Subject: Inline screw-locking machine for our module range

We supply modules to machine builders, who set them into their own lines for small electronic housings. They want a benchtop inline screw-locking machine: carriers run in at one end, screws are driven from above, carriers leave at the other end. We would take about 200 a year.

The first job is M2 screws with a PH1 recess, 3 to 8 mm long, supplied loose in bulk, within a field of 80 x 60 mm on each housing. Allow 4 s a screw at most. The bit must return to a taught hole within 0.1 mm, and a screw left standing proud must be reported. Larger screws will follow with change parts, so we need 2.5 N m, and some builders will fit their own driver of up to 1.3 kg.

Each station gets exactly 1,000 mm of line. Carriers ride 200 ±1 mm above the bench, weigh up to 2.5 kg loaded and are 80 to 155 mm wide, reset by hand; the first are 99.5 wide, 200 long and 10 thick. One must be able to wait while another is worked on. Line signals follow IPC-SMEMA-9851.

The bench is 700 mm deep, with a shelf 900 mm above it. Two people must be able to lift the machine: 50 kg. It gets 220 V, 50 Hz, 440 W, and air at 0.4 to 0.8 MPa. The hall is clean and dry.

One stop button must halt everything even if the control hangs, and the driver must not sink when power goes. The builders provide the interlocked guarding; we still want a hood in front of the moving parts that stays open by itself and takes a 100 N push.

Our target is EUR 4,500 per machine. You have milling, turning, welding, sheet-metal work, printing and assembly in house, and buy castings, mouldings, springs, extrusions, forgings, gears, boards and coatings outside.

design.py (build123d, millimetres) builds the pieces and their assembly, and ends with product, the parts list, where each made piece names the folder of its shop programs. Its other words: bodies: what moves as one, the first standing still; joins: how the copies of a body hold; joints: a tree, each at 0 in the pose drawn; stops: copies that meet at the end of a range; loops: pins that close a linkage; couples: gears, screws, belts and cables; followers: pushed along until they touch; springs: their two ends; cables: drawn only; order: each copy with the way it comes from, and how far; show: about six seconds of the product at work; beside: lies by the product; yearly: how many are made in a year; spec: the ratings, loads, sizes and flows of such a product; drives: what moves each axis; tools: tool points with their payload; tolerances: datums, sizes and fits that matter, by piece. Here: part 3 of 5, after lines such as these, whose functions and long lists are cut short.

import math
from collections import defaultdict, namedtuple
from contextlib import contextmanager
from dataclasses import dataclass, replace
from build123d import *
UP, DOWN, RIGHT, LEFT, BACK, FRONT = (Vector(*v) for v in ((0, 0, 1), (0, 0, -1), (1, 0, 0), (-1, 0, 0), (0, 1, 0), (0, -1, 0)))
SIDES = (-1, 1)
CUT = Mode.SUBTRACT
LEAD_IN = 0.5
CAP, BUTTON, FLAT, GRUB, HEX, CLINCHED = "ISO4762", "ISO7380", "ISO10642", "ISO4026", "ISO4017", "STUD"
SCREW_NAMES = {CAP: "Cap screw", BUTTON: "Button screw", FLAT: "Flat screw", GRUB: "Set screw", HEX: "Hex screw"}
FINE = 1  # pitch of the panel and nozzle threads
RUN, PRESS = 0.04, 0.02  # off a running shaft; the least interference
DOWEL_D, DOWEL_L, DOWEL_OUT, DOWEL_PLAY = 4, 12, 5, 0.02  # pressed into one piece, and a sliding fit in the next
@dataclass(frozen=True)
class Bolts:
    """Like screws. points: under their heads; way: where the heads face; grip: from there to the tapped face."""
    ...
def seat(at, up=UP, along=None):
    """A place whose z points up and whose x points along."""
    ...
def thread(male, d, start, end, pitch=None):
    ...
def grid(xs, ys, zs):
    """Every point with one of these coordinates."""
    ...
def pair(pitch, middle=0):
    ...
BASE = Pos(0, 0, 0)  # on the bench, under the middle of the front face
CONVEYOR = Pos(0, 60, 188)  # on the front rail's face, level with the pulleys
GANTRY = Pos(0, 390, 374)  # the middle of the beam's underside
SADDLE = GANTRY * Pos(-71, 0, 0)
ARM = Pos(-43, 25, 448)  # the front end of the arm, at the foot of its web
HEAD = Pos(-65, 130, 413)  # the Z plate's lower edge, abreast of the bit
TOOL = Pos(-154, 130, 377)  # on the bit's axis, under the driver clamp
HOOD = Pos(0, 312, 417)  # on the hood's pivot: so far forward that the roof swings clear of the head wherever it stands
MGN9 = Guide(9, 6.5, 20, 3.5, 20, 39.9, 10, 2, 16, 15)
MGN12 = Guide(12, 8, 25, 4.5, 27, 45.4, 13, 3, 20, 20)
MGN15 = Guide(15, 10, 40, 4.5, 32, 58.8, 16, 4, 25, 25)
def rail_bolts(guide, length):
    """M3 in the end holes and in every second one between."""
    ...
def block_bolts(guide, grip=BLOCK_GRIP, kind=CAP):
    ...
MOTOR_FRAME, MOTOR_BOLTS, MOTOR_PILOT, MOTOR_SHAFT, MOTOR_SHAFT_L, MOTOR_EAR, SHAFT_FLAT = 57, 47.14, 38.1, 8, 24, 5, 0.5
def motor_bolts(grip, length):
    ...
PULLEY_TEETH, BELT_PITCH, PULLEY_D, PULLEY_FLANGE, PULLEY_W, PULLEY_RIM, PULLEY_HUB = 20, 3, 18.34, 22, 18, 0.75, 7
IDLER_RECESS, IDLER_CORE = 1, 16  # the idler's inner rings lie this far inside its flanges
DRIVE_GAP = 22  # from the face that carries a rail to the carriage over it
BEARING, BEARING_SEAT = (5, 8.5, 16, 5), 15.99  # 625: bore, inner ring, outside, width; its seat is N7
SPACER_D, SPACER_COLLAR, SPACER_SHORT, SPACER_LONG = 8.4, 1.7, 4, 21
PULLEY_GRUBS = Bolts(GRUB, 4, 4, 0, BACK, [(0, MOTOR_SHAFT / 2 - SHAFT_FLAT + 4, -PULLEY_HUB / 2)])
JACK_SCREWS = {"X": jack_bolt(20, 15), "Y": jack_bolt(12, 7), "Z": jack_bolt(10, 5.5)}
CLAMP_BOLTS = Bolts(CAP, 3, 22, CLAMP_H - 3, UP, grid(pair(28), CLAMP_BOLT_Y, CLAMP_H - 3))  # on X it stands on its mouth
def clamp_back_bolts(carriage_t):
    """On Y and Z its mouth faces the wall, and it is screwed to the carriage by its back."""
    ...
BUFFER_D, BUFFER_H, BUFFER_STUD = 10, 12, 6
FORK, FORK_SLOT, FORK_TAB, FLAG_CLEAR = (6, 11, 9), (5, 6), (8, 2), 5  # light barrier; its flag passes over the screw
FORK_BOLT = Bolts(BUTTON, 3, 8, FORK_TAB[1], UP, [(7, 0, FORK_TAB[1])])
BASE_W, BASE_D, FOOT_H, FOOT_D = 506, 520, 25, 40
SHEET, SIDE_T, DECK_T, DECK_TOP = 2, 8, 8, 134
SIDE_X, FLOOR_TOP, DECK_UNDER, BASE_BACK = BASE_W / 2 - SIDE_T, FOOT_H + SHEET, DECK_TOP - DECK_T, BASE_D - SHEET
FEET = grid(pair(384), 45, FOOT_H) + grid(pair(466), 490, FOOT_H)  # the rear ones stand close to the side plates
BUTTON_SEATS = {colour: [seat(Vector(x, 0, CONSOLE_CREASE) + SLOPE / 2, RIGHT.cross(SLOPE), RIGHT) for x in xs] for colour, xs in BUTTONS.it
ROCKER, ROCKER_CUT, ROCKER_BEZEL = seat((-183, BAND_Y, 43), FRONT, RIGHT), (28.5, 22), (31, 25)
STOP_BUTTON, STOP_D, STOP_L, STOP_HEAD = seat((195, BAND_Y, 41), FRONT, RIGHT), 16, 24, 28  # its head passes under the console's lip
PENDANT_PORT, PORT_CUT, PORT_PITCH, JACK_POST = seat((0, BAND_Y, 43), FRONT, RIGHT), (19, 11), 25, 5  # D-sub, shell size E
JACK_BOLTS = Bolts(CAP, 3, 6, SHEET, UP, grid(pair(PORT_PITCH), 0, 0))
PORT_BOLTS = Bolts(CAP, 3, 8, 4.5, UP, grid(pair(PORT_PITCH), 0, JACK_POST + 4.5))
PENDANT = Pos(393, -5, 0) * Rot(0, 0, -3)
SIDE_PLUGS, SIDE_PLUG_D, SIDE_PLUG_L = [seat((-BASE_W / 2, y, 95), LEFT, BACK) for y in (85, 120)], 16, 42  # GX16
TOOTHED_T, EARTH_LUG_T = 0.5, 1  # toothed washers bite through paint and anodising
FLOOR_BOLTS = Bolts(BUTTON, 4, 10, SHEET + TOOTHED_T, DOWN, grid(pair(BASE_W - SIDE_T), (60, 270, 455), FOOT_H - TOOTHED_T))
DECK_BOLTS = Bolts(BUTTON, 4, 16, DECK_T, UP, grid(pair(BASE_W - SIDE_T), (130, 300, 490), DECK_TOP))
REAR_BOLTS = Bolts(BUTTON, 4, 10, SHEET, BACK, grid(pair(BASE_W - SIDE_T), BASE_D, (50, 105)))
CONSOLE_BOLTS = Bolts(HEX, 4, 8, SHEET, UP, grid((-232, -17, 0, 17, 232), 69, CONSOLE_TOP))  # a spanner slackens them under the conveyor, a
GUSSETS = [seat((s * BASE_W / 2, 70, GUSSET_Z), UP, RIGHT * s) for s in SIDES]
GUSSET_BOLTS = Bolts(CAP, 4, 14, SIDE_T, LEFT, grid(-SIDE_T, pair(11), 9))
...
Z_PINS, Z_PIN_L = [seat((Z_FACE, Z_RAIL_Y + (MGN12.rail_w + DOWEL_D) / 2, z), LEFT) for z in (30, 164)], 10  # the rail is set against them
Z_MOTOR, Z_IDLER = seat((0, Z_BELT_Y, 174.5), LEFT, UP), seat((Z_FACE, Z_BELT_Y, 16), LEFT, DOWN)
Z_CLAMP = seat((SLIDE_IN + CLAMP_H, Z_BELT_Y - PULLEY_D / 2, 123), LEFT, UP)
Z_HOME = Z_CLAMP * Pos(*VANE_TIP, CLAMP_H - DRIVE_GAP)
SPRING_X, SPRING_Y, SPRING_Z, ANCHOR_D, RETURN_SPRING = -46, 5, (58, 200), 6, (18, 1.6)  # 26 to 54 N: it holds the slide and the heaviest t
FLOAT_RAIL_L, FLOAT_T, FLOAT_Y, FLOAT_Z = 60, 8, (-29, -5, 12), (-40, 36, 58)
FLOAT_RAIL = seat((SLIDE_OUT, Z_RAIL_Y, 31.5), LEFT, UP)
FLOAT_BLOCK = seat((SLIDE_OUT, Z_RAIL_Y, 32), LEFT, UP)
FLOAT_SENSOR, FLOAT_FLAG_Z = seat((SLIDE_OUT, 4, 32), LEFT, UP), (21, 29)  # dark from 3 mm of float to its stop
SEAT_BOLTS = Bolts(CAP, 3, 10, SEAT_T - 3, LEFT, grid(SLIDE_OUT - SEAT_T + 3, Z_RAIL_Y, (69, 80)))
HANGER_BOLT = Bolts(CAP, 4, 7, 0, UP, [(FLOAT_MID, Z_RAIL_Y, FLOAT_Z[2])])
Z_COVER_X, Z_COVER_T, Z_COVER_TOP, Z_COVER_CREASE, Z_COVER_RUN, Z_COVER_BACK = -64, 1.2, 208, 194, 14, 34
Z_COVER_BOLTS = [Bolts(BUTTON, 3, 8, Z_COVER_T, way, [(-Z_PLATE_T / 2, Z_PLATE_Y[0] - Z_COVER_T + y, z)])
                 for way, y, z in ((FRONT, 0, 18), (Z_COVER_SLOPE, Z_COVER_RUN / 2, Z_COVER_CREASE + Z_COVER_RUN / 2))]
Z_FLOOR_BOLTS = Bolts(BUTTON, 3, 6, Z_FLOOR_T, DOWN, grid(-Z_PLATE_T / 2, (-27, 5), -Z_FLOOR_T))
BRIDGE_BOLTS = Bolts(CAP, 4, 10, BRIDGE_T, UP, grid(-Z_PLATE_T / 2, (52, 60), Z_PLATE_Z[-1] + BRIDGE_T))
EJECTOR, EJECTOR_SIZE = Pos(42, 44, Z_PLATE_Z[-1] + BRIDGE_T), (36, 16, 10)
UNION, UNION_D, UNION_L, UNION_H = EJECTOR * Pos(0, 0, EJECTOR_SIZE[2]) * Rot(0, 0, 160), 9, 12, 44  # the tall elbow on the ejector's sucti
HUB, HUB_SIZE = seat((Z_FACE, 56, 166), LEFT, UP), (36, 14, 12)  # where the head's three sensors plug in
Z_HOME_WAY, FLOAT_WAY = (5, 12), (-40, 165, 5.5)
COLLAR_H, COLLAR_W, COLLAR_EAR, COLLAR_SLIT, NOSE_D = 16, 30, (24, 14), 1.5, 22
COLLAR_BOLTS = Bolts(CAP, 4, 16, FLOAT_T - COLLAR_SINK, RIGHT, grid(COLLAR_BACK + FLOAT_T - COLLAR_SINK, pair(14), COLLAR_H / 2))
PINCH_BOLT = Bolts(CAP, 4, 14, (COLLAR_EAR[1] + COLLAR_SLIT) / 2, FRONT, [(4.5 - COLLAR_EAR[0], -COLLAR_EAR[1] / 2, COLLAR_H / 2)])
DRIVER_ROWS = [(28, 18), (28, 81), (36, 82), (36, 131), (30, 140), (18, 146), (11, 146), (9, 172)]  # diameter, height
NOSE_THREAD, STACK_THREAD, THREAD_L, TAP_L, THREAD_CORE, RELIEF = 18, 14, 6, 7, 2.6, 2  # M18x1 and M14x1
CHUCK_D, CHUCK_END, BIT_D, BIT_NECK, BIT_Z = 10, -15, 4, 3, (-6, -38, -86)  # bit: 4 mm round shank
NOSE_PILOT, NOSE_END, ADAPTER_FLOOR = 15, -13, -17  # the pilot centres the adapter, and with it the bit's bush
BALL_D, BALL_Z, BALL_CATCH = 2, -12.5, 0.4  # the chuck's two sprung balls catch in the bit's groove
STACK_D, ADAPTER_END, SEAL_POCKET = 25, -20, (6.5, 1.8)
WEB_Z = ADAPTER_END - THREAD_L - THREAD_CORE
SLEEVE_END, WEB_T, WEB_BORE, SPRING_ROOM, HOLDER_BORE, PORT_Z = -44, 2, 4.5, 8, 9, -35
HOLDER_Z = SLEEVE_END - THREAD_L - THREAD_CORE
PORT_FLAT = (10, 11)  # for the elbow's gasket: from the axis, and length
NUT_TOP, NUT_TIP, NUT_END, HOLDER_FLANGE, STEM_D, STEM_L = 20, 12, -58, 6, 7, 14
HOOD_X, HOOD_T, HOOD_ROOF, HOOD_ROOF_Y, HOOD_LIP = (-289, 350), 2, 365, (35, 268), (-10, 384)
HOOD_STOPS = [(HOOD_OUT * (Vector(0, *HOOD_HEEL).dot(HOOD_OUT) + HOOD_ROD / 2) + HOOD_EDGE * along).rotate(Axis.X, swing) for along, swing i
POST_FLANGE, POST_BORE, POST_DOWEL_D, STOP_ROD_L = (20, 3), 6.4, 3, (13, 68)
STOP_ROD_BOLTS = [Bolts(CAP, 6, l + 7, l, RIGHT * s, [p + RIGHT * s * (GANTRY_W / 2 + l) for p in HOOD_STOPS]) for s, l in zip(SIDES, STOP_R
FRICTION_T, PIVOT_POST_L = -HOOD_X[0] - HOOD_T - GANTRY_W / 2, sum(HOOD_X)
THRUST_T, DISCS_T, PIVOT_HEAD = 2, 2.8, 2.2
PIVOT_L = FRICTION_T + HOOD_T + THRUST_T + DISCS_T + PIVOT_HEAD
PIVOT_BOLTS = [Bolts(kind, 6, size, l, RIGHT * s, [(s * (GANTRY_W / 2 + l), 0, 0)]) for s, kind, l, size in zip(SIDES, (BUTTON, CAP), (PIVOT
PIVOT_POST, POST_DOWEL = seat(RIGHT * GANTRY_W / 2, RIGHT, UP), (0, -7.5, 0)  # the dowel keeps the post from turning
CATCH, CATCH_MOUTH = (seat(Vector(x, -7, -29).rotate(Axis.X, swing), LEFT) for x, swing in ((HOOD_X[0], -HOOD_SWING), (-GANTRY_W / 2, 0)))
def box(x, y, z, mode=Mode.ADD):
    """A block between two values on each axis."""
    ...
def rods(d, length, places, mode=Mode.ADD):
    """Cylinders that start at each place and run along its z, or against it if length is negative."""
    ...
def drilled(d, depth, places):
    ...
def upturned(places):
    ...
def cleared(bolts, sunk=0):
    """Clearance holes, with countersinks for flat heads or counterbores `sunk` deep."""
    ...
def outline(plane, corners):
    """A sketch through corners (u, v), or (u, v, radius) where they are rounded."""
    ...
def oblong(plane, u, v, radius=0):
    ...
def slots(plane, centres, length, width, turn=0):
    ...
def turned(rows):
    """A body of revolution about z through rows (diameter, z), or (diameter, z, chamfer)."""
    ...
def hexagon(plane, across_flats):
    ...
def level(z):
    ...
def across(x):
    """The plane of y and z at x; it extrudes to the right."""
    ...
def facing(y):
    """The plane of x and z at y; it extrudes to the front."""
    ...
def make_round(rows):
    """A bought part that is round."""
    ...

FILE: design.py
def toothed(low, high):
    """A flanged wheel for the timing belt from z = 0 up, between the rows of its two ends."""
    top = PULLEY_W - PULLEY_RIM
    turned([*low, (PULLEY_FLANGE, 0), (PULLEY_FLANGE, PULLEY_RIM), (PULLEY_D, PULLEY_RIM), (PULLEY_D, top), (PULLEY_FLANGE, top), (PULLEY_FLANGE, PULLEY_W), *high])
    with BuildSketch(level(PULLEY_RIM)) as gaps:
        with PolarLocations(PULLEY_D / 2 - 0.3, PULLEY_TEETH):
            Circle(0.9)
    extrude(gaps.sketch, top - PULLEY_RIM, mode=CUT)


def make_pulley():
    with BuildPart() as pulley:
        toothed([(MOTOR_SHAFT, -PULLEY_HUB), (16, -PULLEY_HUB), (16, 0)], [(MOTOR_SHAFT, PULLEY_W)])
        rods(4, 8, [seat((0, 0, -PULLEY_HUB / 2), BACK)], CUT)
    return pulley.part


def make_idler():
    """With the outer rings of its two bearings."""
    bore, deep = BEARING[1] + 0.1, IDLER_RECESS + 0.3
    with BuildPart() as idler:
        toothed([(bore, deep), (13, deep), (13, 0)], [(13, PULLEY_W), (13, PULLEY_W - deep), (bore, PULLEY_W - deep)])
    return idler.part


def make_belt(centres, d, size, low):
    """From a wheel at the origin to one at x = centres. A toothed belt is drawn as its back, without the gap between its ends"""
    width, thickness = size
    with BuildPart() as belt:
        with BuildSketch(level(low)):
            with Locations((centres / 2, 0)):
                SlotCenterToCenter(centres, d + 2 * thickness)
                SlotCenterToCenter(centres, d, mode=CUT)
        extrude(amount=width)
    return belt.part


def make_light_barrier():
    (l, w, h), (gap, deep), (tab, tab_t) = FORK, FORK_SLOT, FORK_TAB
    with BuildPart() as fork:
        box(pair(l), pair(w), (0, h))
        box(pair(l), pair(gap), (h - deep, h), CUT)
        box((0, l / 2 + tab), pair(w - 3), (0, tab_t))
        cleared(FORK_BOLT)
    return fork.part


def make_anchor(length):
    near, far = pair(2, length - ANCHOR_D)  # the groove for the spring's hook
    return make_round([(0, -BUFFER_STUD), (4, -BUFFER_STUD, 0.4), (4, 0), (ANCHOR_D, 0), (ANCHOR_D, near), (4, near), (4, far), (ANCHOR_D, far), (ANCHOR_D, length, LEAD_IN), (0, length)])


def make_grommet(d, wall, lip, leads=()):
    """For a hole of diameter d; its rim lies on the face z = 0. It has a second rim behind the wall, which is left off"""
    with BuildPart() as grommet:
        turned([(d - 2 * lip, -wall), (d + 0.2, -wall, 0.3), (d + 0.2, 0), (d + 1.5 * lip, 0), (d + 1.5 * lip, lip), (d - 2 * lip, lip)])
        if leads:
            rods(d, lip, [(0, 0, 0)])
        for x, y, size in leads:
            rods(size, lip, [(x, y, 0)], CUT)
    return grommet.part

def make_shoulder_screw(d, length, size, thread_l, head):
    with BuildPart() as screw:
        turned([(0, -thread_l), (size, -thread_l, 0.1 * size), (size, 0), (d - 0.03, 0), (d - 0.03, length), (head, length), (head, length + size, 0.1 * size), (0, length + size)])
        extrude(hexagon(level(length + size), d / 2), -d / 2, mode=CUT)
    return screw.part


def cheeks(start, end, outer):
    """A chain link's side plates: the outer pair has sockets at start, the inner pair has pins at end."""
    face = LINK_W / 2 - (0 if outer else LINK_CHEEK + 0.2)
    for side in SIDES:
        extrude(slots(facing(side * face), [((start + end) / 2, 0)], abs(end - start) + LINK_H - 2 * TRAY_PLAY, LINK_H - 2 * TRAY_PLAY), side * LINK_CHEEK)
        if outer:
            drilled(LINK_PIN + 0.3, LINK_CHEEK, [seat((start, side * face, 0), BACK * side)])
        else:
            rods(LINK_PIN, LINK_CHEEK, [seat((end, side * face, 0), BACK * side)])


def make_chain_link():
    half, inside = LINK_H / 2 - TRAY_PLAY, LINK_W - 4 * LINK_CHEEK - 0.4
    with BuildPart() as link:
        cheeks(0, LINK_PITCH - LINK_H, True)
        cheeks(LINK_H, LINK_PITCH, False)
        box((LINK_H / 2, LINK_PITCH - LINK_H / 2), pair(LINK_W), (-half, half))
        box((6, LINK_PITCH - 6), pair(inside), (-half, half))
        box((0, LINK_PITCH), pair(inside), pair(15), CUT)
    return link.part


def make_chain_end(outer):
    with BuildPart() as end:
        cheeks(*((0, -LINK_H / 2) if outer else (-LINK_H / 2, 0)), outer)
        box((-CHAIN_END, -LINK_H / 2), pair(LINK_W), (-LINK_H / 2, LINK_H / 2 - TRAY_PLAY))
        box((-CHAIN_END, 0), pair(LINK_W - 4 * LINK_CHEEK - 0.4), (CHAIN_END_BOLTS.grip - LINK_H / 2, LINK_H), CUT)
        cleared(CHAIN_END_BOLTS)
    return end.part


def make_small_stepper():
    with BuildPart() as motor:
        extrude(oblong(Plane.XY, pair(SMALL_FRAME), pair(SMALL_FRAME), 5), -SMALL_L)
        rods(SMALL_PILOT, 2, [(0, 0, 0)])
        drilled(SMALL_SHAFT + 0.1, SMALL_L + 2, [(0, 0, 2)])
        cleared(SMALL_MOTOR_BOLTS)
    return motor.part


def make_small_rotor():
    rear = -SMALL_L - 1 - WHEEL_BORE
    with BuildPart() as rotor:
        turned([(0, rear), (SMALL_SHAFT, rear, LEAD_IN), (SMALL_SHAFT, SMALL_SHAFT_L, LEAD_IN), (0, SMALL_SHAFT_L)])
        for z in ((rear, -SMALL_L - 1), (SMALL_SHAFT_L - 12, SMALL_SHAFT_L)):
            box(pair(SMALL_SHAFT), (SMALL_SHAFT / 2 - SHAFT_FLAT, SMALL_SHAFT), z, CUT)
    return rotor.part


def make_handwheel():
    with BuildPart() as wheel:
        with BuildSketch(level(WHEEL_SKIRT_T)):
            Circle(WHEEL_D / 2)
            with PolarLocations(WHEEL_D / 2 + 0.5, 14):
                Circle(2.3, mode=CUT)
        extrude(amount=WHEEL_H - WHEEL_SKIRT_T)
        rods(12, WHEEL_SKIRT_T, [(0, 0, 0)])
        rods(SMALL_SHAFT, WHEEL_BORE, [(0, 0, 0)], CUT)
        rods(WHEEL_GRUB.size, WHEEL_D, [seat((0, 0, WHEEL_GRUB.points[0][2]), BACK)], CUT)
    return wheel.part


def make_slot_nut():
    """In the rail's far slot, against its core."""
    with BuildPart() as nut:
        box(pair(SLOT_NUT[0]), pair(SLOT_NUT[1]), SLOT_NUT_Z)
        drilled(5, RAIL_T, [(0, 0, 0)])
    return nut.part


def make_circlip(groove, outside):
    d, t = groove[0], groove[1] - 0.1
    with BuildPart() as clip:
        turned([(d, 0), (outside, 0), (outside, t), (d, t)])
        box(pair(2), (0, outside), (0, t), CUT)
    return clip.part


def make_width_screw():
    """Its shoulder at z = 0; the thread is drawn plain."""
    d, journal, groove, (root, width) = WIDTH_JOURNAL - RUN, WIDTH_JOURNAL_L, SCREW_BLOCK_SIZE[1] + 0.1, WIDTH_GROOVE
    with BuildPart() as screw:
        turned([(0, -WIDTH_SCREW_L), (WIDTH_SCREW, -WIDTH_SCREW_L, 1), (WIDTH_SCREW, 0), (d, 0), (d, groove), (root, groove), (root, groove + width), (d, groove + width), (d, journal),
                (SMALL_SHAFT, journal), (SMALL_SHAFT, journal + WHEEL_BORE, LEAD_IN), (0, journal + WHEEL_BORE)])
        box(pair(SMALL_SHAFT), (SMALL_SHAFT / 2 - SHAFT_FLAT, SMALL_SHAFT), (journal, journal + WHEEL_BORE), CUT)
    return screw.part


def make_width_nut():
    with BuildPart() as nut:
        extrude(oblong(Plane.XY, pair(NUT_FLANGE[0]), pair(NUT_FLANGE[1]), 6), NUT_FLANGE[2])
        rods(NUT_D, -NUT_L, [(0, 0, 0)])
        drilled(WIDTH_SCREW + 0.1, NUT_L + NUT_FLANGE[2], [(0, 0, NUT_FLANGE[2])])
        cleared(NUT_BOLTS)
    return nut.part


def make_cylinder(size):
    with BuildPart() as body:
        extrude(oblong(Plane.XY, *map(pair, size), 3), CYLINDER_H)
        drilled(6.1, CYLINDER_H - 4, grid(pair(size[0] - 34), 0, CYLINDER_H))
        cleared(cylinder_bolts(size))
        rods(8, AIR_PORT_L, [seat((size[0] / 2, y, AIR_PORT_Z), RIGHT) for y in AIR_PORTS])  # throttles with push-in fittings
        rods(*THROTTLE_NEEDLE, grid((size[0] + AIR_PORT_L) / 2, AIR_PORTS, AIR_PORT_Z))
    return body.part


def make_cylinder_rod(size, bolts):
    with BuildPart() as rod:
        box(pair(size[0] - 24), pair(size[1] - 2), (CYLINDER_H + 0.1, CYLINDER_TOP))
        rods(6, 6 - CYLINDER_H, grid(pair(size[0] - 34), 0, CYLINDER_H + 0.1))
        drilled(bolts.size, 7, bolts.seats(bolts.grip))
    return rod.part


def make_reed_switch():
    """On its cylinder's face y = 0; it is clipped into a groove there, which is left off"""
    w, l = REED
    with BuildPart() as switch:
        box(pair(w), (-w, 0), pair(l))
    return switch.part


def make_work():  # a housing with four screw holes, as an example
    with BuildPart() as work:
        extrude(oblong(level(WORK_Z), pair(WORK_SIZE[0]), pair(WORK_SIZE[1]), 7), WORK_SIZE[2])
        fillet(work.edges().group_by(Axis.Z)[-1], 2)
        drilled(2.2, 8, grid(*map(pair, WORK_HOLES), WORK_Z + WORK_SIZE[2]))
    return work.part


def make_module(size, terminals=True):
    """A boxed unit with a lug at each end and its terminals along the front."""
    l, w, h = size
    with BuildPart() as module:
        extrude(oblong(Plane.XY, pair(l), pair(w), 1), h)
        extrude(oblong(Plane.XY, pair(l + 2 * LUG), pair(min(w, 30) - 4), 2), LUG_T)
        cleared(module_bolts(size))
        if terminals:
            box(pair(l - 12), (-w / 2, TERMINAL - w / 2), (h - 6, h), CUT)
        if terminals and w >= 40:
            extrude(slots(level(h), [(x, TERMINAL / 2) for x in range(10 - l // 2, l // 2 - 6, 9)], w - 24, 4, turn=90), -2, mode=CUT)
    return module.part


def make_duct():
    l, w, h = DUCT_SIZE
    with BuildPart() as duct:
        box(pair(l), pair(w), (0, h))
        box(pair(l), pair(w - 3), (LUG_T, h), CUT)
        extrude(slots(facing(w / 2), [(20 * k, h) for k in range(-9, 10)], 2 * h - 16, 8, turn=90), w, mode=CUT)
        cleared(DUCT_BOLTS)
    return duct.part


def make_hex_post(across_flats, height, stud):
    with BuildPart() as post:
        extrude(hexagon(Plane.XY, across_flats), height)
        rods(3, -stud, [(0, 0, 0)])
        drilled(3, min(6, height - 0.7), [(0, 0, height)])
    return post.part


def make_rocker_frame():
    (w, h), wall = [v - 0.2 for v in ROCKER_CUT], 1
    with BuildPart() as frame:
        extrude(oblong(Plane.XY, *map(pair, ROCKER_BEZEL), 1.5), 2.5)
        box(pair(w - 6), pair(h), (-24, 0))
        for side in SIDES:  # spring arms that catch behind the panel
            x = side * w / 2
            extrude(outline(facing(4), [(x - side * wall, -14), (x, -14), (x + side * 0.6, -SHEET - 0.05), (x, -SHEET - 0.05), (x, -0.3), (x - side * wall, -0.3)]), 8)
        box(pair(w), pair(8), (-16, -14))
        box(pair(w - 6), pair(h - 4), (0.5, 2.5), CUT)
    return frame.part


def make_rocker():
    w, h = ROCKER_CUT[0] - 6.2, ROCKER_CUT[1] - 4.2
    with BuildPart() as rocker:
        extrude(outline(facing(h / 2), [(-w / 2, 0.5), (w / 2, 0.5), (w / 2, 7), (0, 4), (-w / 2, 3.5)]), h)
    return rocker.part


def make_port():
    with BuildPart() as port:
        box(pair(30.8), pair(12.5), (-SHEET - 5, -SHEET))
        extrude(outline(level(-SHEET), [(-7.4, -4, 2), (7.4, -4, 2), (8.8, 4, 2), (-8.8, 4, 2)]), SHEET + JACK_POST - 1)
        drilled(3, 5, JACK_BOLTS.seats(SHEET))
    return port.part


def make_pendant_plug():
    with BuildPart() as plug:
        extrude(oblong(level(JACK_POST), pair(33), pair(17), 3), PORT_BOLTS.grip)
        extrude(outline(facing(8.5), [(-9.4, JACK_POST - 1), (9.4, JACK_POST - 1), (9.4, 30, 3), (6, 40), (-6, 40), (-9.4, 30, 3)]), 17)
        cleared(PORT_BOLTS)
    return plug.part


def make_inlet():
    with BuildPart() as inlet:
        extrude(oblong(Plane.XY, pair(50), pair(36), 6), 3)
        box(*(pair(v - 0.4) for v in INLET_CUT), (-45, 0))
        extrude(outline(level(3), [(-12, -4), (12, -4), (12, 7), (7, 12), (-7, 12), (-12, 7)]), -16, mode=CUT)
        for x, y in ((-7, 1), (7, 1), (0, 5)):
            box(pair(2, x), pair(4, y), (-13, 0))
        cleared(INLET_BOLTS)
    return inlet.part


def make_fan():
    with BuildPart() as fan:
        extrude(oblong(Plane.XY, pair(FAN_SIZE), pair(FAN_SIZE), 4), FAN_T)
        with BuildSketch():
            Circle(FAN_SIZE / 2 - 2)
            Circle(13, mode=CUT)
            with PolarLocations(20, 7):
                Rectangle(22, 5, rotation=25, mode=CUT)
        extrude(amount=FAN_T, mode=CUT)
        drilled(4, FAN_T, FAN_BOLTS.seats(SHEET))
    return fan.part


def make_regulator():
    """On its wall bracket: x = 0 is the wall."""
    axis, top = -41, 106
    with BuildPart() as regulator:
        box((-3, 0), pair(66), (-8, 8))
        box((-3, 0), pair(36), (0, 70))
        box((axis, 0), pair(36), (67, 70))
        box(pair(40, axis), pair(40), (30, 70))
        rods(28, top - 70, [(axis, 0, 70)])
        rods(34, -70, [(axis, 0, 30)])
        rods(10, 8, [seat((axis, -20, 37), FRONT)])
        rods(13, -26, [(axis, -26, 43)])  # inlet: push-in elbow for the shop's 8 mm hose
        rods(12, 12, [seat((axis, 20, 37), BACK)])  # outlet: push-in fitting for the 6 mm main
        fillet(regulator.edges().group_by(Axis.Z)[-1], 3)
        cleared(REGULATOR_BOLTS)
    return regulator.part


def make_feeder():
    (w, l, h), (step, low) = FEEDER_SIZE, FEEDER_STEP
    with BuildPart() as feeder:
        extrude(outline(across(1.5 - w / 2), [(0, 0), (l - 1.5, 0), (l - 1.5, h, 6), (step, h, 6), (step, low), (0, low, 4)]), w - 3)
        box(pair(w - 14), (step + 22, l - 36), (h - 60, h), CUT)  # hopper
        box(pair(24), (step, step + 30), (low, low + 20), CUT)  # the track's outlet
        box(pair(26), (0, 4), (low - 30, low), CUT)
        box(pair(14, -36), pair(20, l - 19), (h, h + 2))  # switch
        drilled(4, 9, FEEDER_BOLTS.seats(STAND_T))
    return feeder.part


def make_feeder_case():
    """Both sides and the back."""
    (w, l, h), (step, low) = FEEDER_SIZE, FEEDER_STEP
    with BuildPart() as case:
        extrude(outline(across(-w / 2), [(0, 0), (l, 0), (l, h + 1, 6), (step, h + 1, 6), (step, low), (0, low, 4)]), w)
        box(pair(w - 3), (0, l - 1.5), (0, h + 1), CUT)
        extrude(slots(across(-w / 2), [(y, z) for y in range(110, 190, 14) for z in (40, 75, 110)], 22, 4, turn=90), w, mode=CUT)
    return case.part


def make_feeder_lid():
    (w, l, h), (step, _) = FEEDER_SIZE, FEEDER_STEP
    with BuildPart() as lid:
        box(pair(w - 3), (step + 6, l - 32), (h, h + 2))
    return lid.part


def make_feeder_table():
    """The notched turntable with its guard, its track and the two sensors."""
    step, low = FEEDER_STEP
    with BuildPart() as table:
        extrude(oblong(level(low), pair(84), (4, step - 4), 2), 2)
        rods(36, 3, [(0, FEEDER_PICK + 16, low)])
        drilled(2.2, 3, [(0, FEEDER_PICK, low + 3)])
        box(pair(10), (FEEDER_PICK + 26, step + 28), (low, low + 9))
        for x in pair(64):
            box(pair(12, x), pair(12, FEEDER_PICK), (low, low + 11))
    return table.part


def make_controller():
    w, l, h = CONTROLLER_SIZE
    with BuildPart() as controller:
        extrude(outline(facing(l), [(-w / 2, 0), (w / 2, 0), (w / 2, h, 6), (-w / 2, h, 6)]), l)
        box(pair(w - 20), (-12, l + 12), (0, LUG_T))
        rods(16, 9, [seat((w / 2, 30, z), RIGHT) for z in (60, 90)])  # sockets
        extrude(slots(level(h), [(12 * k, l / 2) for k in range(-5, 6)], 60, 4, turn=90), -1, mode=CUT)
        cleared(CONTROLLER_BOLTS)
    return controller.part


def make_motor_plug():
    w, l, h = MOTOR_PLUG_SIZE
    with BuildPart() as plug:
        extrude(oblong(Plane.XY, pair(w), pair(l), 3), h)
        box(pair(10), pair(l + 2 * LUG), (0, LUG_T))
        box(pair(w + 2), pair(l - 4), pair(4, h / 2))
        cleared(MOTOR_PLUG_BOLTS)
    return plug.part


# The pendant lies on its back; its face rises toward the display
PENDANT_L, PENDANT_NECK, PENDANT_W, PENDANT_H = 212, 122, (102, 142), (28, 52)
PENDANT_FACE = Plane(origin=(0, 0, PENDANT_H[0]), x_dir=RIGHT, z_dir=RIGHT.cross(Vector(0, PENDANT_L, PENDANT_H[1] - PENDANT_H[0])))
PENDANT_SCREEN, PENDANT_PAD = (108, (146, 200)), (80, (14, 124))


def make_pendant():
    grip, head = (w / 2 for w in PENDANT_W)
    half = [(grip, 0, 10), (grip, PENDANT_NECK - 8, 16), (head, PENDANT_NECK + 12, 10), (head, PENDANT_L, 12)]
    with BuildPart() as pendant:
        extrude(outline(Plane.XY, half + [(-x, y, r) for x, y, r in half[::-1]]), PENDANT_H[1] + 1)
        split(bisect_by=PENDANT_FACE, keep=Keep.BOTTOM)
        fillet(pendant.faces().sort_by(Axis.Z)[-1].edges(), 4)
        extrude(outline(across(-head), [(25, 0), (PENDANT_L - 45, 0), (PENDANT_L - 60, 18, 15), (PENDANT_NECK - 20, 16, 40)]), 2 * head, mode=CUT)
        for w, v in (PENDANT_SCREEN, PENDANT_PAD):
            extrude(oblong(PENDANT_FACE, pair(w), v, 3), -1, mode=CUT)
        extrude(oblong(facing(0), pair(36), (6, 21), 3), 24)  # the lead's plug with its thumb screws
        rods(7, 44, [seat((x, 0, 13.5), FRONT) for x in pair(25)])
    return pendant.part


def make_pendant_face(size):
    with BuildPart() as face:
        extrude(oblong(PENDANT_FACE, pair(size[0]), size[1], 3), -1)
    return face.part


def make_pendant_keys():
    with BuildPart() as keys:
        extrude(slots(PENDANT_FACE, [(12.5 * (i - 2.5), 23 + 13 * j) for i in range(6) for j in range(8)], 10, 8), 0.8)
        extrude(oblong(PENDANT_FACE, pair(PENDANT_PAD[0]), PENDANT_PAD[1], 3), -1)
    return keys.part


def make_driver():
    return make_round([(0, DRIVER_ROWS[0][1]), *DRIVER_ROWS, (0, DRIVER_ROWS[-1][1])])


def make_driver_nose():
    collar, top, pilot = DRIVER_ROWS[0][0] - 2, DRIVER_ROWS[0][1], NOSE_PILOT - RUN / 2
    return make_round([(CHUCK_D + 0.1, NOSE_END), (pilot, NOSE_END, LEAD_IN), (pilot, -THREAD_L + 0.6), (NOSE_THREAD, -THREAD_L + 0.6, LEAD_IN), (NOSE_THREAD, 0),
                       (NOSE_D - PRESS, 0), (NOSE_D - PRESS, COLLAR_H), (collar, COLLAR_H), (collar, top), (0, top), (0, COLLAR_H), (CHUCK_D + 0.1, COLLAR_H)])


def make_spindle():
    with BuildPart() as spindle:
        turned([(BIT_D, CHUCK_END, 0.3), (CHUCK_D, CHUCK_END, LEAD_IN), (CHUCK_D, COLLAR_H - 0.1), (0, COLLAR_H - 0.1), (0, BIT_Z[0]), (BIT_D, BIT_Z[0])])
        box(pair(BIT_D), (1, BIT_D), (BIT_Z[0] - 4, BIT_Z[0]))
        with Locations(*grid(pair(BIT_D + BALL_D - 2 * BALL_CATCH), 0, BALL_Z)):
            Sphere(BALL_D / 2)
    return spindle.part


def make_bit():
    top, neck, tip = BIT_Z
    with BuildPart() as bit:
        turned([(0, tip), (0.6, tip), (BIT_NECK, tip + 2.4), (BIT_NECK, neck - 1), (BIT_D, neck), (BIT_D, top), (0, top)])
        box(pair(BIT_D), (1, BIT_D), (top - 4, top), CUT)  # driving flat
        with Locations((0, 0, BALL_Z)):
            Torus((BIT_D + BALL_D) / 2 - BALL_CATCH, BALL_D / 2 + PRESS, mode=CUT)
        for x, y, _ in grid(SIDES, SIDES, 0):
            box((0.3 * x, 2 * x), (0.3 * y, 2 * y), (tip, tip + 3), CUT)
    return bit.part


def make_elbow():
    with BuildPart() as elbow:
        rods(5, -3.5, [(0, 0, 0)])
        rods(8, 12, [(0, 0, 0)])
        rods(8, 13, [seat((0, -3, 7.5), BACK)])
        rods(2.5, 11, [(0, 0, -3.5)], CUT)
        rods(2.5, 10, [seat((0, 0, 7.5), BACK)], CUT)
    return elbow.part


def make_union():
    mouth = seat((0, 0, UNION_H), RIGHT)
    with BuildPart() as union:
        turned([(0, -3.5), (5, -3.5), (5, 0), (8, 0), (8, 4), (6, 4), (6, UNION_H - UNION_L), (UNION_D + 1, UNION_H - UNION_L), (UNION_D + 1, UNION_H + 6, 1), (0, UNION_H + 6)])
        rods(UNION_D, UNION_L, [mouth])
        rods(4, UNION_L, [mouth], CUT)
        rods(2.5, UNION_H + 3.5, [(0, 0, -3.5)], CUT)
    return union.part


def make_ejector():
    with BuildPart() as ejector:
        add(make_module(EJECTOR_SIZE, False))
        drilled(5, 5, [(0, 0, EJECTOR_SIZE[2])])  # M5 suction port
    return ejector.part


# ================================================================ where each copy stands, and the order of assembly
places, bodies, joins, open_lists = defaultdict(list), defaultdict(list, frame=[]), [], [[]]
order = open_lists[0]


def copy(piece, at, body="frame"):
    places[piece].append(at)
    bodies[body].append(name := f"{piece}-{len(places[piece])}")
    return name


def step(names, way=UP, travel=60):
    """way: where it comes from, several moves from its place outward, or a word if it is laid in place."""
    how = {"in_place": way} if isinstance(way, str) else {"path": [list(v) for v in way]} if isinstance(way, list) else {"from": [round(v, 4) for v in way], "travel": travel}
    open_lists[-1].append({"put": names, **how} if open_lists[-1] else {"put": names})
    return names


def put(piece, at, body="frame", way=UP, travel=60):
    """Copies of one piece that go in together; the first one's name if there is only one."""
    names = step([copy(piece, place, body) for place in (at if isinstance(at, list) else [at])], way, travel)
    return names if isinstance(at, list) else names[0]


def put_unit(pieces, at, body="frame", way=UP, travel=60):
    """The parts of one bought unit; a part that moves is (piece, body)."""
    return step([copy(p, at, body) if isinstance(p, str) else copy(p[0], at, p[1]) for p in pieces], way, travel)


def fasten(bolts, unit=BASE, body="frame", travel=0):
    bolts = bolts.at(unit)
    return put(f"{SCREW_NAMES[bolts.kind]} M{bolts.size}x{bolts.length:g}", bolts.seats(), body, bolts.way, travel or bolts.length + 2)


@contextmanager
def group(name, way=UP, travel=100):
    """What is put together on the bench, and then goes in as one."""
    open_lists.append([])
    yield
    steps = open_lists.pop()
    first = not open_lists[-1]
    open_lists[-1].append({"group": name, "steps": steps})
    step([f"@{name}"], way, travel)


def join(a, b, how):
    joins.extend([name, b, how] for name in (a if isinstance(a, list) else [a]))


def up_of(place):
    return Plane(place).z_dir


def fit_earth_stud(bolt, sheet=None):
    """Through a painted sheet: toothed washer, lug and nut lie inside."""
    if bolt.kind == CLINCHED:
        join(put("Earth stud", upturned(bolt.seats()), way=bolt.way, travel=12), sheet, "press")
    else:
        fasten(bolt)
    for piece, depth in (("Toothed washer", TOOTHED_T), ("Earth lug", EARTH_STACK), ("Nut M4", EARTH_STACK + 3.2)):
        put(piece, bolt.seats(bolt.grip + depth), way=-bolt.way, travel=10)


def fit_dowels(places, body, holder):
    join(put("Dowel", [place * Pos(0, 0, DOWEL_OUT - DOWEL_L) for place in places], body, travel=15), holder, "press")


def fit_base():
    pan = put("Floor pan", BASE)
    join(put("Tray post", [Pos(p) for p in TRAY_POSTS], way=DOWN, travel=12), pan, "press")
    put("Tray pin", [Pos(p) for p in TRAY_PINS], travel=10)
    join(put_unit(["Rocker frame", "Rocker"], ROCKER, way=FRONT, travel=40)[0], pan, "snap")
    put_unit(["Stop button", "Stop mushroom"], STOP_BUTTON, way=FRONT)
    put("Stop button nut", STOP_BUTTON * Pos(0, 0, -SHEET - 4), way=BACK)
    put("Foot", [Pos(p) for p in FEET], way=DOWN, travel=12)
    put("Nut M6", [Pos(x, y, FLOOR_TOP) for x, y, _ in FEET])
    put("Pendant socket", PENDANT_PORT, way=BACK, travel=20)
    put("Jack post", JACK_BOLTS.at(PENDANT_PORT).seats(), way=FRONT, travel=10)
    put("Pendant plug", PENDANT_PORT, way=FRONT, travel=20)
    fasten(PORT_BOLTS, PENDANT_PORT)
    fit_earth_stud(FLOOR_EARTH)
    for name, gusset in zip(("Left side plate", "Right side plate"), GUSSETS):
        with group(name.lower(), travel=130):
            put(name, BASE)
            put("Gusset", gusset, way=Plane(gusset).x_dir)
            fasten(GUSSET_BOLTS, gusset)
    put("Toothed washer", FLOOR_BOLTS.seats(TOOTHED_T), way=DOWN, travel=12)
    fasten(FLOOR_BOLTS)
    put("Side plug", SIDE_PLUGS, way=LEFT, travel=20)
    join(put("Air grommet", seat((-BASE_W / 2, *AIR_HOLE), LEFT), way=LEFT, travel=12), "Left side plate-1", "press")
    with group("deck"):
        deck = put("Deck", BASE)
        fit_dowels([GANTRY * p for p in COLUMN_DOWELS], "frame", deck)
        put("Toothed washer", DECK_EARTH.seats(EARTH_STACK), way=DOWN, travel=10)
        put("Earth lug", DECK_EARTH.seats(EARTH_LUG_T), way=DOWN, travel=10)
        fasten(DECK_EARTH)
    fasten(DECK_BOLTS)
    for name, way in DECK_WAYS.items():
        join(put(name, Pos(*way.at, DECK_TOP), travel=20), deck, "press")
    with group("tray", BACK, BASE_D - TRAY_Y[0]):
        put("Tray", BASE)
        for name, module in MODULES.items():
            put(name, module.places)
            fasten(module_bolts(module.size).at(*module.places))
        put("Wire duct", DUCT)
        fasten(DUCT_BOLTS, DUCT)
        put("Earth lug", EARTH_BOLT.seats(EARTH_BOLT.grip))
        put("Toothed washer", EARTH_BOLT.seats(TOOTHED_T))
        fasten(EARTH_BOLT)
        put("Earth bar", EARTH_BAR)
        fasten(module_bolts(EARTH_BAR_SIZE), EARTH_BAR)
        put("Card post", CARD_POST_BOLTS.at(CARD).seats())
        put("Control card", CARD)
        fasten(CARD_BOLTS, CARD)
    fasten(TRAY_BOLTS)
    with group("console", travel=120):
        fit_earth_stud(CONSOLE_EARTH, put("Console", BASE))
        for colour, seats in BUTTON_SEATS.items():
            for place in seats:
                put_unit([f"{colour} button", f"{colour} lens"], place, way=up_of(place), travel=40)
                put("Button nut", place * Pos(0, 0, -SHEET - 3), way=-up_of(place), travel=30)
    fasten(CONSOLE_BOLTS)
    with group("rear cover", BACK):
        put("Rear cover", BASE)
        put("Fan", FAN, way=FRONT)
        fasten(FAN_BOLTS, FAN)
        put("Mains inlet", INLET, way=BACK)
        fasten(INLET_BOLTS, INLET)
        put("Nut M3", INLET_BOLTS.at(INLET).seats(INLET_BOLTS.grip + 2.4), way=FRONT)
        fit_earth_stud(REAR_EARTH)
        put("Line socket", list(LINE_SOCKETS.values()), way=BACK, travel=20)
        put("Line socket nut", [place * Pos(0, 0, -SHEET - 4) for place in LINE_SOCKETS.values()], way=FRONT, travel=15)
    fasten(REAR_BOLTS)


def fit_bearing(place, body, wheel, turning, way):
    outer, _ = put_unit([("Bearing outer ring", turning), "Bearing inner ring"], place, body, way, 20)
    join(outer, wheel, "press")


def roller_place(rail, k):
    y, way = RAIL_FACES[rail]
    return CONVEYOR * seat((SECTIONS[k] + SECTION_L, y, 0), way, LEFT)


def fit_rail(rail, body):
    """A conveyor rail with its rollers, beds and caps."""
    way = RAIL_FACES[rail][1]
    name = put(f"{rail.capitalize()} rail", CONVEYOR, body)
    for k in range(3):
        place = roller_place(rail, k)
        put("Slot nut", place, body, RIGHT, RAIL_X[1] - place.position.X + 10)
        with group(f"{rail} roller {k + 1}", way, 30):
            roller = put("Roller", place, f"{rail} roller {k + 1}")
            fit_bearing(place * Pos(0, 0, SPACER_SHORT), body, roller, f"{rail} roller {k + 1}", way)
            put("Roller spacer", place, body, -way, 10)
        fasten(ROLLER_BOLT, place, body)
    put("Belt bed", [CONVEYOR * bed for bed in BEDS[rail]], body, way, 30)
    fasten(BED_BOLTS.at(*BEDS[rail]), CONVEYOR, body)
    for cap in RAIL_CAPS[rail]:
        put("Rail cap", CONVEYOR * cap, body, Plane(cap).x_dir, 20)
        fasten(RAIL_CAP_BOLTS.at(cap), CONVEYOR, body)
    put("Entry guide", CONVEYOR * GUIDES[rail], body)
    fasten(GUIDE_BOLTS.at(GUIDES[rail]), CONVEYOR, body)
    return name


def fit_guide(guide, length, rails, blocks, fixed, moving, name):
    """Rails with their screws; the blocks run on from one end."""
    put(f"{name} rail", rails, fixed, up_of(rails[0]), 40)
    fasten(rail_bolts(guide, length).at(*rails), BASE, fixed)
    along = Plane(rails[0]).x_dir
    for place in sorted(blocks, key=lambda p: p.position.dot(along)):
        put(f"{name} block", place, moving, along, (rails[0].position - place.position).dot(along) + (length + guide.block_l) / 2 + 1)


def fit_handwheel(place, body):
    put_unit(["Handwheel", "Handwheel skirt"], place, body, up_of(place), 20)
    fasten(WHEEL_GRUB, place, body)

def fit_conveyor():
    put("Rail post", [CONVEYOR * p for p in RAIL_POSTS])
    fasten(POST_DECK_BOLTS.at(*RAIL_POSTS), CONVEYOR)
    for name, place, size in (("Station sensor", STATION_EYE, STATION_EYE_SIZE), ("Station hub", STATION_HUB, HUB_SIZE)):
        put(name, CONVEYOR * place)
        fasten(module_bolts(size), CONVEYOR * place)
    with group("front rail", FRONT):
        fit_rail("front", "frame")
        for k, motor in enumerate(CONVEYOR * m for m in BELT_MOTORS):
            drive = f"belt drive {k + 1}"
            put("Motor plate", motor, way=FRONT)
            fasten(MOTOR_PLATE_BOLTS, motor)
            put_unit(["Belt motor", ("Belt motor rotor", drive)], motor, way=FRONT)
            fasten(SMALL_MOTOR_BOLTS, motor)
            fit_handwheel(motor * seat((0, 0, -SMALL_L - 1), DOWN, LEFT), drive)
            pulley = motor * Pos(0, 0, MOTOR_PLATE_T + RAIL_T + BELT_OFF - 0.5)
            put("Front pulley", pulley, drive, BACK, 30)
            put("Drive shaft", pulley * Pos(0, 0, FRONT_PULLEY_L), drive, BACK, 30)
            fasten(FRONT_GRUBS, pulley, drive)
            put("Flat belt", CONVEYOR * seat((SECTIONS[k], RAIL_T, 0), FRONT, RIGHT) * Pos(0, 0, -2 * BELT_OFF - ROLLER_W), way="wound")
    fasten(POST_RAIL_BOLTS.at(*RAIL_POSTS), CONVEYOR)
    fit_guide(MGN12, CROSS_L, [CONVEYOR * p for p in CROSS_RAILS], [CONVEYOR * p for p in CROSS_BLOCKS], "frame", "rear rail", "Cross")
    put("Rail foot", [CONVEYOR * p for p in CROSS_BLOCKS], "rear rail")
    fasten(block_bolts(MGN12).at(*CROSS_BLOCKS), CONVEYOR, "rear rail")
    for name, place, size, tool, bolts in (("Lift", LIFT, LIFT_SIZE, "Lift plate", LIFT_PLATE_BOLTS), ("Stop", STOPPER, STOPPER_SIZE, "Stop block", STOP_BLOCK_BOLTS)):
        step([copy(f"{name} cylinder", CONVEYOR * place), copy(f"{name} rod", CONVEYOR * place, name.lower()), *(copy(f"{name} switch", CONVEYOR * p) for p in REEDS[name])])
        fasten(cylinder_bolts(size), CONVEYOR * place)
        put(tool, CONVEYOR * place, name.lower())
        fasten(bolts, CONVEYOR * place, name.lower())
    join(put("Locating dowel", [CONVEYOR * LIFT * Pos(x, y, z + LOCATOR_OUT - LOCATOR_L) for x, y, z in LOCATORS], "lift", travel=15), "Lift plate-1", "press")
    screw = CONVEYOR * SCREW_BLOCK * seat((0, 0, LOWER_SLOT - DECK_Z), BACK, LEFT)
    with group("rear rail", BACK, 150):
        rail = fit_rail("rear", "rear rail")
        for k, x in enumerate(SECTIONS):
            place = CONVEYOR * seat((x, REAR_Y, 0), BACK, LEFT)
            join(put("Pulley bush", place, "rear rail", FRONT, 30), rail, "press")
            put("Sliding pulley", place, f"sliding pulley {k + 1}", FRONT, 30)
            put("Circlip", place * Pos(0, 0, RAIL_T + 0.15), f"sliding pulley {k + 1}", "opened")
            put("Flat belt", CONVEYOR * seat((x, REAR_Y, 0), FRONT, RIGHT), "rear rail", "wound")
        step([copy("Width nut", CONVEYOR * WIDTH_NUT, "rear rail"), copy("Width screw", screw, "width screw")], BACK, 80)
        fasten(NUT_BOLTS.at(WIDTH_NUT), CONVEYOR, "rear rail")
    put("Slot washer", FOOT_BOLTS.at(*CROSS_BLOCKS).at(CONVEYOR).seats(SLOT_WASHER[1]), "rear rail", BACK, 10)
    fasten(FOOT_BOLTS.at(*CROSS_BLOCKS), CONVEYOR, "rear rail")
    with group("screw block", BACK, 40):
        block = put("Screw block", CONVEYOR * SCREW_BLOCK)
        join(put("Screw bush", screw, way=FRONT, travel=20), block, "press")
    fasten(SCREW_BLOCK_BOLTS.at(SCREW_BLOCK), CONVEYOR)
    put("Small circlip", screw * Pos(0, 0, SCREW_BLOCK_SIZE[1] + 0.15), "width screw", "opened")
    fit_handwheel(screw * Pos(0, 0, WIDTH_JOURNAL_L), "width screw")
    put("Sensor block", [CONVEYOR * p for p in SENSOR_BLOCKS], way=FRONT)
    fasten(SENSOR_BLOCK_BOLTS.at(*SENSOR_BLOCKS), CONVEYOR)
    put("Carrier sensor", [CONVEYOR * p * seat((0, -SHELF[0], EYE_Z), FRONT) for p in SENSOR_BLOCKS], way=FRONT, travel=40)
    put("Fence", CONVEYOR * STATION, way=FRONT)
    fasten(FENCE_BOLTS.at(STATION), CONVEYOR)
    put("Carrier", CONVEYOR * CARRIER, "carrier")
    with group("nest"):
        nest = put("Nest", CONVEYOR * CARRIER, "nest")
        for plunger in PLUNGERS:
            join(put("Spring plunger", CONVEYOR * CARRIER * plunger, "nest", up_of(plunger), 20), nest, "press")
    join(put("Work", CONVEYOR * CARRIER, "nest"), nest, "rests")
    put("Upright", [CONVEYOR * p for p in UPRIGHTS], way=FRONT)
    put("Washer M5", UPRIGHT_BOLTS.at(*UPRIGHTS).at(CONVEYOR).seats(WASHER_T), way=FRONT, travel=10)
    fasten(UPRIGHT_BOLTS.at(*UPRIGHTS), CONVEYOR)
    with group("hold-down"):
        put("Hold-down plate", CONVEYOR)
        put("Pad", [CONVEYOR * p for p in PADS], way=DOWN)
        fasten(PAD_BOLTS.at(*PADS), CONVEYOR)
    fasten(HOLD_BOLTS.at(*UPRIGHTS), CONVEYOR)


def fit_supplies():
    with group("feeder", travel=160):
        put("Feeder stand", FEEDER)
        put_unit(["Feeder", "Feeder lid", "Feeder table", "Feeder case"], FEEDER)
        fasten(FEEDER_BOLTS, FEEDER)
    fasten(STAND_BOLTS, FEEDER)
    step([copy("Driver controller", CONTROLLER), *(copy(p, CONTROLLER * seat((CONTROLLER_DIAL[0], 0, CONTROLLER_DIAL[1]), FRONT)) for p in ("Controller dial", "Controller knob"))], travel=130)
    fasten(CONTROLLER_BOLTS, CONTROLLER, travel=140)
    put("Regulator", REGULATOR, way=LEFT)
    fasten(REGULATOR_BOLTS, REGULATOR)


def fit_drive(axis, body, motor, plate_t, bolts, idler, wall, spacer):
    """An axis's motor with its pulley, and its idler on the tensioner; the belt's place."""
    out = up_of(motor)
    spacer_l = {"Short spacer": SPACER_SHORT, "Long spacer": SPACER_LONG}[spacer]
    pulley, wheel = motor * Pos(0, 0, plate_t + spacer_l - IDLER_RECESS), idler * Pos(0, 0, spacer_l - IDLER_RECESS)
    with group(f"{axis} motor", -out, 70):
        put_unit([f"{axis} motor", (f"{axis} rotor", f"{axis} rotor")], motor, body)
        if axis == "X":
            put("Pulley shaft", motor, "X rotor", out, 20)
            fasten(X_HUB_GRUB, motor, "X rotor")
        put("Pulley", pulley, f"{axis} rotor", out)
        fasten(PULLEY_GRUBS, pulley, f"{axis} rotor")
    fasten(bolts, motor, body)
    put(spacer, idler, body, out, 40)
    put_unit([("Idler", f"{axis} idler"), "Idler core"], wheel, body, out, 40)
    put("Tensioner", idler * Pos(0, 0, -wall), body, -out, 10)
    fasten(Bolts(CAP, 5, 5 * math.ceil((spacer_l + IDLER_CORE + wall + 5) / 5), 0, UP, [(0, 0, spacer_l + IDLER_CORE)]), idler, body)
    return seat(wheel.position, out, (motor.position - idler.position).project_to_plane(Plane(origin=(0, 0, 0), z_dir=out)))


def fit_jack(axis, body):
    fasten(JACK_SCREWS[axis], places["Tensioner"]["XYZ".index(axis)], body)


def fit_belt(axis, place, body, clamp, carriage, way):
    """The belt is led round its wheels, and the comb is pushed over its two ends."""
    put(f"{axis} belt", place, body, "threaded")
    put("Belt clamp", clamp, carriage, way, 40)


def fit_barrier(place, body):
    put("Light barrier", place, body, up_of(place), 30)
    fasten(FORK_BOLT, place, body)


def fit_gantry():
    put("Left column", GANTRY)
    put("Right column", GANTRY)
    fasten(COLUMN_BOLTS, GANTRY)
    put("Motor plug", GANTRY * MOTOR_PLUG, way=LEFT, travel=10)
    fasten(MOTOR_PLUG_BOLTS.at(MOTOR_PLUG), GANTRY)
    with group("beam", travel=150):
        put("Beam", GANTRY)
        fit_guide(MGN12, X_RAIL_L, [GANTRY * p for p in X_RAILS], [SADDLE * p for p in X_BLOCKS], "frame", "arm", "X")
        put("Buffer", [GANTRY * p for p in X_BUFFERS])
        fit_barrier(GANTRY * X_HOME, "frame")
        belt = fit_drive("X", "frame", GANTRY * X_MOTOR, BEAM_BOX, motor_bolts(BEAM_BOX, 20), GANTRY * X_IDLER, BEAM_BOX, "Long spacer")
        with group("saddle"):
            fit_dowels([SADDLE * p for p in SADDLE_DOWELS], "arm", put("Saddle", SADDLE, "arm"))
        fasten(X_BLOCK_BOLTS, SADDLE, "arm", 50)
        fit_belt("X", belt, "frame", SADDLE * X_CLAMP, "arm", UP)
        fasten(CLAMP_BOLTS, SADDLE * X_CLAMP, "arm")
    for bolts in BEAM_BOLTS:
        fasten(bolts, GANTRY)
    fit_jack("X", "frame")
    with group("bearing plate", travel=20):
        fit_bearing(GANTRY * X_MOTOR * Pos(0, 0, BEARING_PLATE_Z), "X rotor", put("Bearing plate", GANTRY), "frame", DOWN)
    fasten(BEARING_PLATE_BOLTS, GANTRY)
    put("Beam cover", GANTRY)
    fasten(COVER_BOLTS, GANTRY)


def fit_arm():
    with group("arm base"):
        fit_dowels([ARM * p for p in ARM_DOWELS], "arm", put("Arm base", ARM, "arm"))
        put("Stanchion", [ARM * p for p in STANCHIONS], "arm")
        fasten(STANCHION_BOLTS.at(*STANCHIONS), ARM, "arm")
        put("Chain post", chain_ends("X")[1], "arm")
        fasten(CHAIN_POST_BOLTS, chain_ends("X")[1], "arm")
        put("Chain socket end", chain_ends("X")[1], "arm")
        fasten(CHAIN_END_BOLTS, chain_ends("X")[1], "arm")
        put("Y chain tray", ARM, "arm")
        fasten(Y_TRAY_BOLTS.at(*STANCHIONS), ARM, "arm")
    fasten(SADDLE_BOLTS, SADDLE, "arm")
    with group("Y arm"):
        arm = put("Y arm", ARM, "arm")
        join(put("Lead grommet", ARM * seat((ARM_WEB, *Y_HOME_WAY[:2]), RIGHT), "arm", RIGHT, 45), arm, "press")
        fit_guide(MGN15, Y_RAIL_L, [ARM * Y_RAIL], [HEAD * p for p in Y_BLOCKS], "arm", "head", "Y")
        put("Buffer", [ARM * p for p in Y_BUFFERS], "arm", LEFT, 30)
        fit_barrier(ARM * Y_HOME, "arm")
        belt = fit_drive("Y", "arm", ARM * Y_MOTOR, ARM_WEB, motor_bolts(ARM_WEB, 10), ARM * Y_IDLER, ARM_WEB, "Short spacer")
        put("Nip guard", ARM, "arm", LEFT, 30)
        fasten(NIP_BOLTS, ARM, "arm")
        for name, bolts, y in zip(("Front arm cap", "Rear arm cap"), ARM_CAP_BOLTS, (0, ARM_END)):
            put(name, ARM * Pos(0, y, 0), "arm", bolts.way)
            fasten(bolts, ARM, "arm")
        fit_jack("Y", "arm")
    fasten(ARM_BOLTS, ARM, "arm", 100)
    put("X chain tray", GANTRY, way=BACK)
    fasten(X_TRAY_BOLTS, GANTRY)
    return belt


def fit_head(y_belt):
    fit_belt("Y", y_belt, "arm", HEAD * Y_CLAMP, "head", LEFT)
    with group("Z plate", LEFT):
        plate = put("Z plate", HEAD, "head")
        join(put("Rail pin", [HEAD * p * Pos(0, 0, -Z_PLATE_T) for p in Z_PINS], "head", LEFT, 15), plate, "press")
    fasten(block_bolts(MGN15).at(*Y_BLOCKS), HEAD, "head")
    fasten(clamp_back_bolts(Z_PLATE_T), HEAD * Y_CLAMP, "head")
    belt = fit_drive("Z", "head", HEAD * Z_MOTOR, Z_PLATE_T, motor_bolts(4, 8), HEAD * Z_IDLER, Z_PLATE_T, "Short spacer")
    fit_guide(MGN12, Z_RAIL_L, [HEAD * Z_RAIL], [HEAD * p for p in Z_BLOCKS], "head", "slide", "Z")
    put("Buffer", [HEAD * p for p in Z_BUFFERS], "head", LEFT, 30)
    fit_barrier(HEAD * Z_HOME, "head")
    fit_belt("Z", belt, "head", HEAD * Z_CLAMP, "slide", LEFT)
    with group("Z slide", LEFT):
        put("Z slide", HEAD, "slide")
        fit_guide(MGN9, FLOAT_RAIL_L, [HEAD * FLOAT_RAIL], [HEAD * FLOAT_BLOCK], "slide", "float", "Float")
        put("Spring seat", HEAD, "slide", LEFT)
        fasten(SEAT_BOLTS, HEAD, "slide")
        fit_barrier(HEAD * FLOAT_SENSOR, "slide")
    fasten(block_bolts(MGN12, DRIVE_GAP - MGN12.height).at(*Z_BLOCKS), HEAD, "slide")
    fasten(clamp_back_bolts(SLIDE_T), HEAD * Z_CLAMP, "slide")
    put("Long anchor", HEAD * seat((Z_FACE, SPRING_Y, SPRING_Z[1]), LEFT), "head", LEFT)
    put("Short anchor", HEAD * seat((SLIDE_OUT, SPRING_Y, SPRING_Z[0]), LEFT), "slide", LEFT)
    put("Return spring", HEAD * Pos(SPRING_X, SPRING_Y, SPRING_Z[0] + ANCHOR_D / 2), "head", LEFT)
    with group("float", LEFT):
        put("Float plate", HEAD, "float")
        put("Driver clamp", TOOL, "float", LEFT)
        fasten(COLLAR_BOLTS, TOOL, "float")
    fasten(block_bolts(MGN9).at(FLOAT_BLOCK), HEAD, "float")
    put("Float spring", HEAD * Pos(HANGER_BOLT.points[0]), "float", LEFT)
    put("Hanger screw", HEAD * Pos(HANGER_BOLT.points[0]), "float", travel=50)
    put("Chain bridge", HEAD, "head")
    fasten(BRIDGE_BOLTS, HEAD, "head")
    put("Ejector", HEAD * EJECTOR, "head")
    fasten(module_bolts(EJECTOR_SIZE).at(EJECTOR), HEAD, "head")
    put("Tube union", HEAD * UNION, "head", travel=10)
    put("Chain socket end", chain_ends("Y")[1], "head")
    fasten(CHAIN_END_BOLTS, chain_ends("Y")[1], "head")
    put("Sensor hub", HEAD * HUB, "head", LEFT)
    fasten(module_bolts(HUB_SIZE).at(HUB), HEAD, "head")
    put("Z floor", HEAD, "head", BACK, 70)
    fasten(Z_FLOOR_BOLTS, HEAD, "head")
    fit_jack("Z", "head")
    with group("Z cover", LEFT, 80):
        cover = put("Z cover", HEAD, "head")
        join(put("Lead grommet", HEAD * seat((FLOAT_WAY[0], Z_COVER_BACK, FLOAT_WAY[1]), BACK), "head", BACK, 10), cover, "press")
    for bolts in Z_COVER_BOLTS:
        fasten(bolts, HEAD, "head")


def fit_tool():
    nose = put_unit(["Driver", "Driver nose", ("Spindle", "spindle")], TOOL, "float", travel=40)[1]
    fasten(PINCH_BOLT, TOOL, "float")
    join(nose, "Driver clamp-1", "clamp")
    with group("suction head", DOWN, 20):
        adapter = put("Adapter", TOOL, "float")
        join(put("Bit bush", TOOL, "float", travel=30), adapter, "press")
        put("Bit seal", TOOL * Pos(0, 0, WEB_Z + SEAL_POCKET[1] / 2), "float", DOWN, 10)
        put("Vacuum sleeve", TOOL, "float", DOWN, 20)
        put("Elbow", TOOL * seat((0, -PORT_FLAT[0], PORT_Z), FRONT, RIGHT), "float", FRONT, 20)
    join(put("Bit", TOOL, "spindle", DOWN, 45), "Spindle-1", "snap")
    put("Nozzle spring", TOOL * Pos(0, 0, HOLDER_Z + HOLDER_FLANGE), "nozzle", DOWN)
    with group("nozzle", DOWN, 45):
        nut = put("Nozzle nut", TOOL, "float")
        join(put("Nozzle bush", TOOL, "float", DOWN, 10), nut, "press")
        holder = put("Nozzle holder", TOOL, "nozzle", travel=30)
        join(put("Nozzle", TOOL, "nozzle", DOWN, 10), holder, "press")


def chain_pins(name, travel=0):
    """The pins (along, up) from the fixed end: they lie on a line, a half circle and a line, one pitch apart."""
    chain = CHAINS[name]
    reach, radius = (chain.moving - chain.fixed).dot(chain.way) + travel, (chain.moving.Z - chain.fixed.Z) / 2

    def halve(too_far, low, high):
        for _ in range(30):
            middle = (low + high) / 2
            low, high = (low, middle) if too_far(middle) else (middle, high)
        return low

    def walk(centre):
        def point(s):
            turn = min(max((s - centre) / radius, 0), math.pi)
            return min(s, centre) + radius * math.sin(turn) - max(s - centre - math.pi * radius, 0), radius * (1 - math.cos(turn))
        runs = [0]
        for _ in range(chain.links):
            runs.append(halve(lambda s: math.dist(point(s), point(runs[-1])) > LINK_PITCH, runs[-1], runs[-1] + 2 * LINK_PITCH))
        return [point(s) for s in runs]

    return walk(halve(lambda centre: walk(centre)[-1][0] > reach, 0, chain.links * LINK_PITCH - math.pi * radius + LINK_PITCH / 2))


def chain_headings(name, travel=0):
    pins = chain_pins(name, travel)
    return [math.degrees(math.atan2(max(b[1] - a[1], 0), b[0] - a[0])) for a, b in zip(pins, pins[1:])]


def chain_bends(name, travel=0):
    headings = chain_headings(name, travel)
    return [b - a for a, b in zip([0] + headings, headings)]


def link_places(name):
    return [chain_ends(name)[0] * Pos(a, 0, z) * Rot(0, -heading, 0) for (a, z), heading in zip(chain_pins(name), chain_headings(name))]


CHAIN_BODIES = {"X": ("frame", "arm"), "Y": ("arm", "head")}


def fit_chains():
    """The links snap together by their pins, and the cables are tied to the end brackets"""
    for name, (body, _) in CHAIN_BODIES.items():
        put("Chain pin end", chain_ends(name)[0], body, travel=25)
        fasten(CHAIN_END_BOLTS, chain_ends(name)[0], body)
        for k, place in enumerate(link_places(name)):
            put("Chain link", place, f"{name} link {k + 1}", "opened")
    put("Nut M3", CHAIN_END_BOLTS.at(chain_ends("X")[0]).seats(CHAIN_END_BOLTS.grip + TRAY_SHEET + 2.4), way=DOWN, travel=10)


def fit_hood():
    for side, name, bolts in zip(SIDES, ("Left stop rod", "Right stop rod"), STOP_ROD_BOLTS):
        put(name, [HOOD * seat(p + RIGHT * side * GANTRY_W / 2, RIGHT * side) for p in HOOD_STOPS], way=RIGHT * side)
        fasten(bolts, HOOD)
    join(put("Post dowel", HOOD * PIVOT_POST * Pos(POST_DOWEL) * Pos(0, 0, POST_FLANGE[1] - 10), way=RIGHT, travel=12), "Right column-1", "press")
    put("Pivot post", HOOD * PIVOT_POST, way=RIGHT, travel=10)
    with group("hood", travel=350):
        hood = put("Hood", HOOD, "hood")
        join(put("Hood catch", HOOD * CATCH, "hood", LEFT, 25), hood, "press")
    for side, bolts in zip(("left", "right"), PIVOT_BOLTS):
        place = HOOD * bolts.seats(PIVOT_L)[0]
        put("Friction washer", place, way=UP, travel=40)
        with group(f"{side} pivot", bolts.way, 20):
            put("Pivot", place)
            put("Disc springs", place * Pos(0, 0, FRICTION_T + HOOD_T + THRUST_T), way=-bolts.way, travel=15)
            put("Washer M10", place * Pos(0, 0, FRICTION_T + HOOD_T), way=-bolts.way, travel=15)
        fasten(bolts, HOOD)


def lay_out():
    fit_base()
    fit_conveyor()
    fit_supplies()
    fit_gantry()
    fit_head(fit_arm())
    fit_tool()
    fit_chains()
    fit_hood()
    put_unit(["Pendant", "Pendant display", "Pendant keypad"], PENDANT)


lay_out()

# ================================================================ pieces
AL6061, AL6063, AL5052, STEEL_SHEET, STAINLESS = "aluminium 6061-T6", "aluminium 6063-T6", "aluminium 5052-H32", "steel DC01", "stainless steel 303"
ALLOY_STEEL, ACETAL, PHENOLIC = "alloy steel 42CrMo4", "acetal (POM)", "phenolic laminate"  # the steel comes as quenched and tempered bar
ANODISED, BRIGHT, ZINC, GREY, BLACK, ORANGE = "aluminium", "stainless steel", "zinc steel", "#cbc9d1 paint", "black plastic", "#b23c12 plastic"
STUD = [thread(True, 4, (0, 0, 0), (0, 0, -BUFFER_STUD))]


def made(material, finish, **more):
    return {"material": material, "finish": finish, **more}


def bought(name, finish, material, grams, threads=None):
    return {"bought": name, "finish": finish, "material": material, "grams": grams, **({"threads": threads} if threads else {})}


def stack_thread(male, shoulder):
    start, end = (shoulder - RELIEF, shoulder - THREAD_L + 0.6) if male else (shoulder, shoulder - TAP_L)
    return thread(male, STACK_THREAD, (0, 0, start), (0, 0, end), FINE)


pieces = {
    "Floor pan": made(AL5052, GREY),
    "Left side plate": made(AL6061, ANODISED),
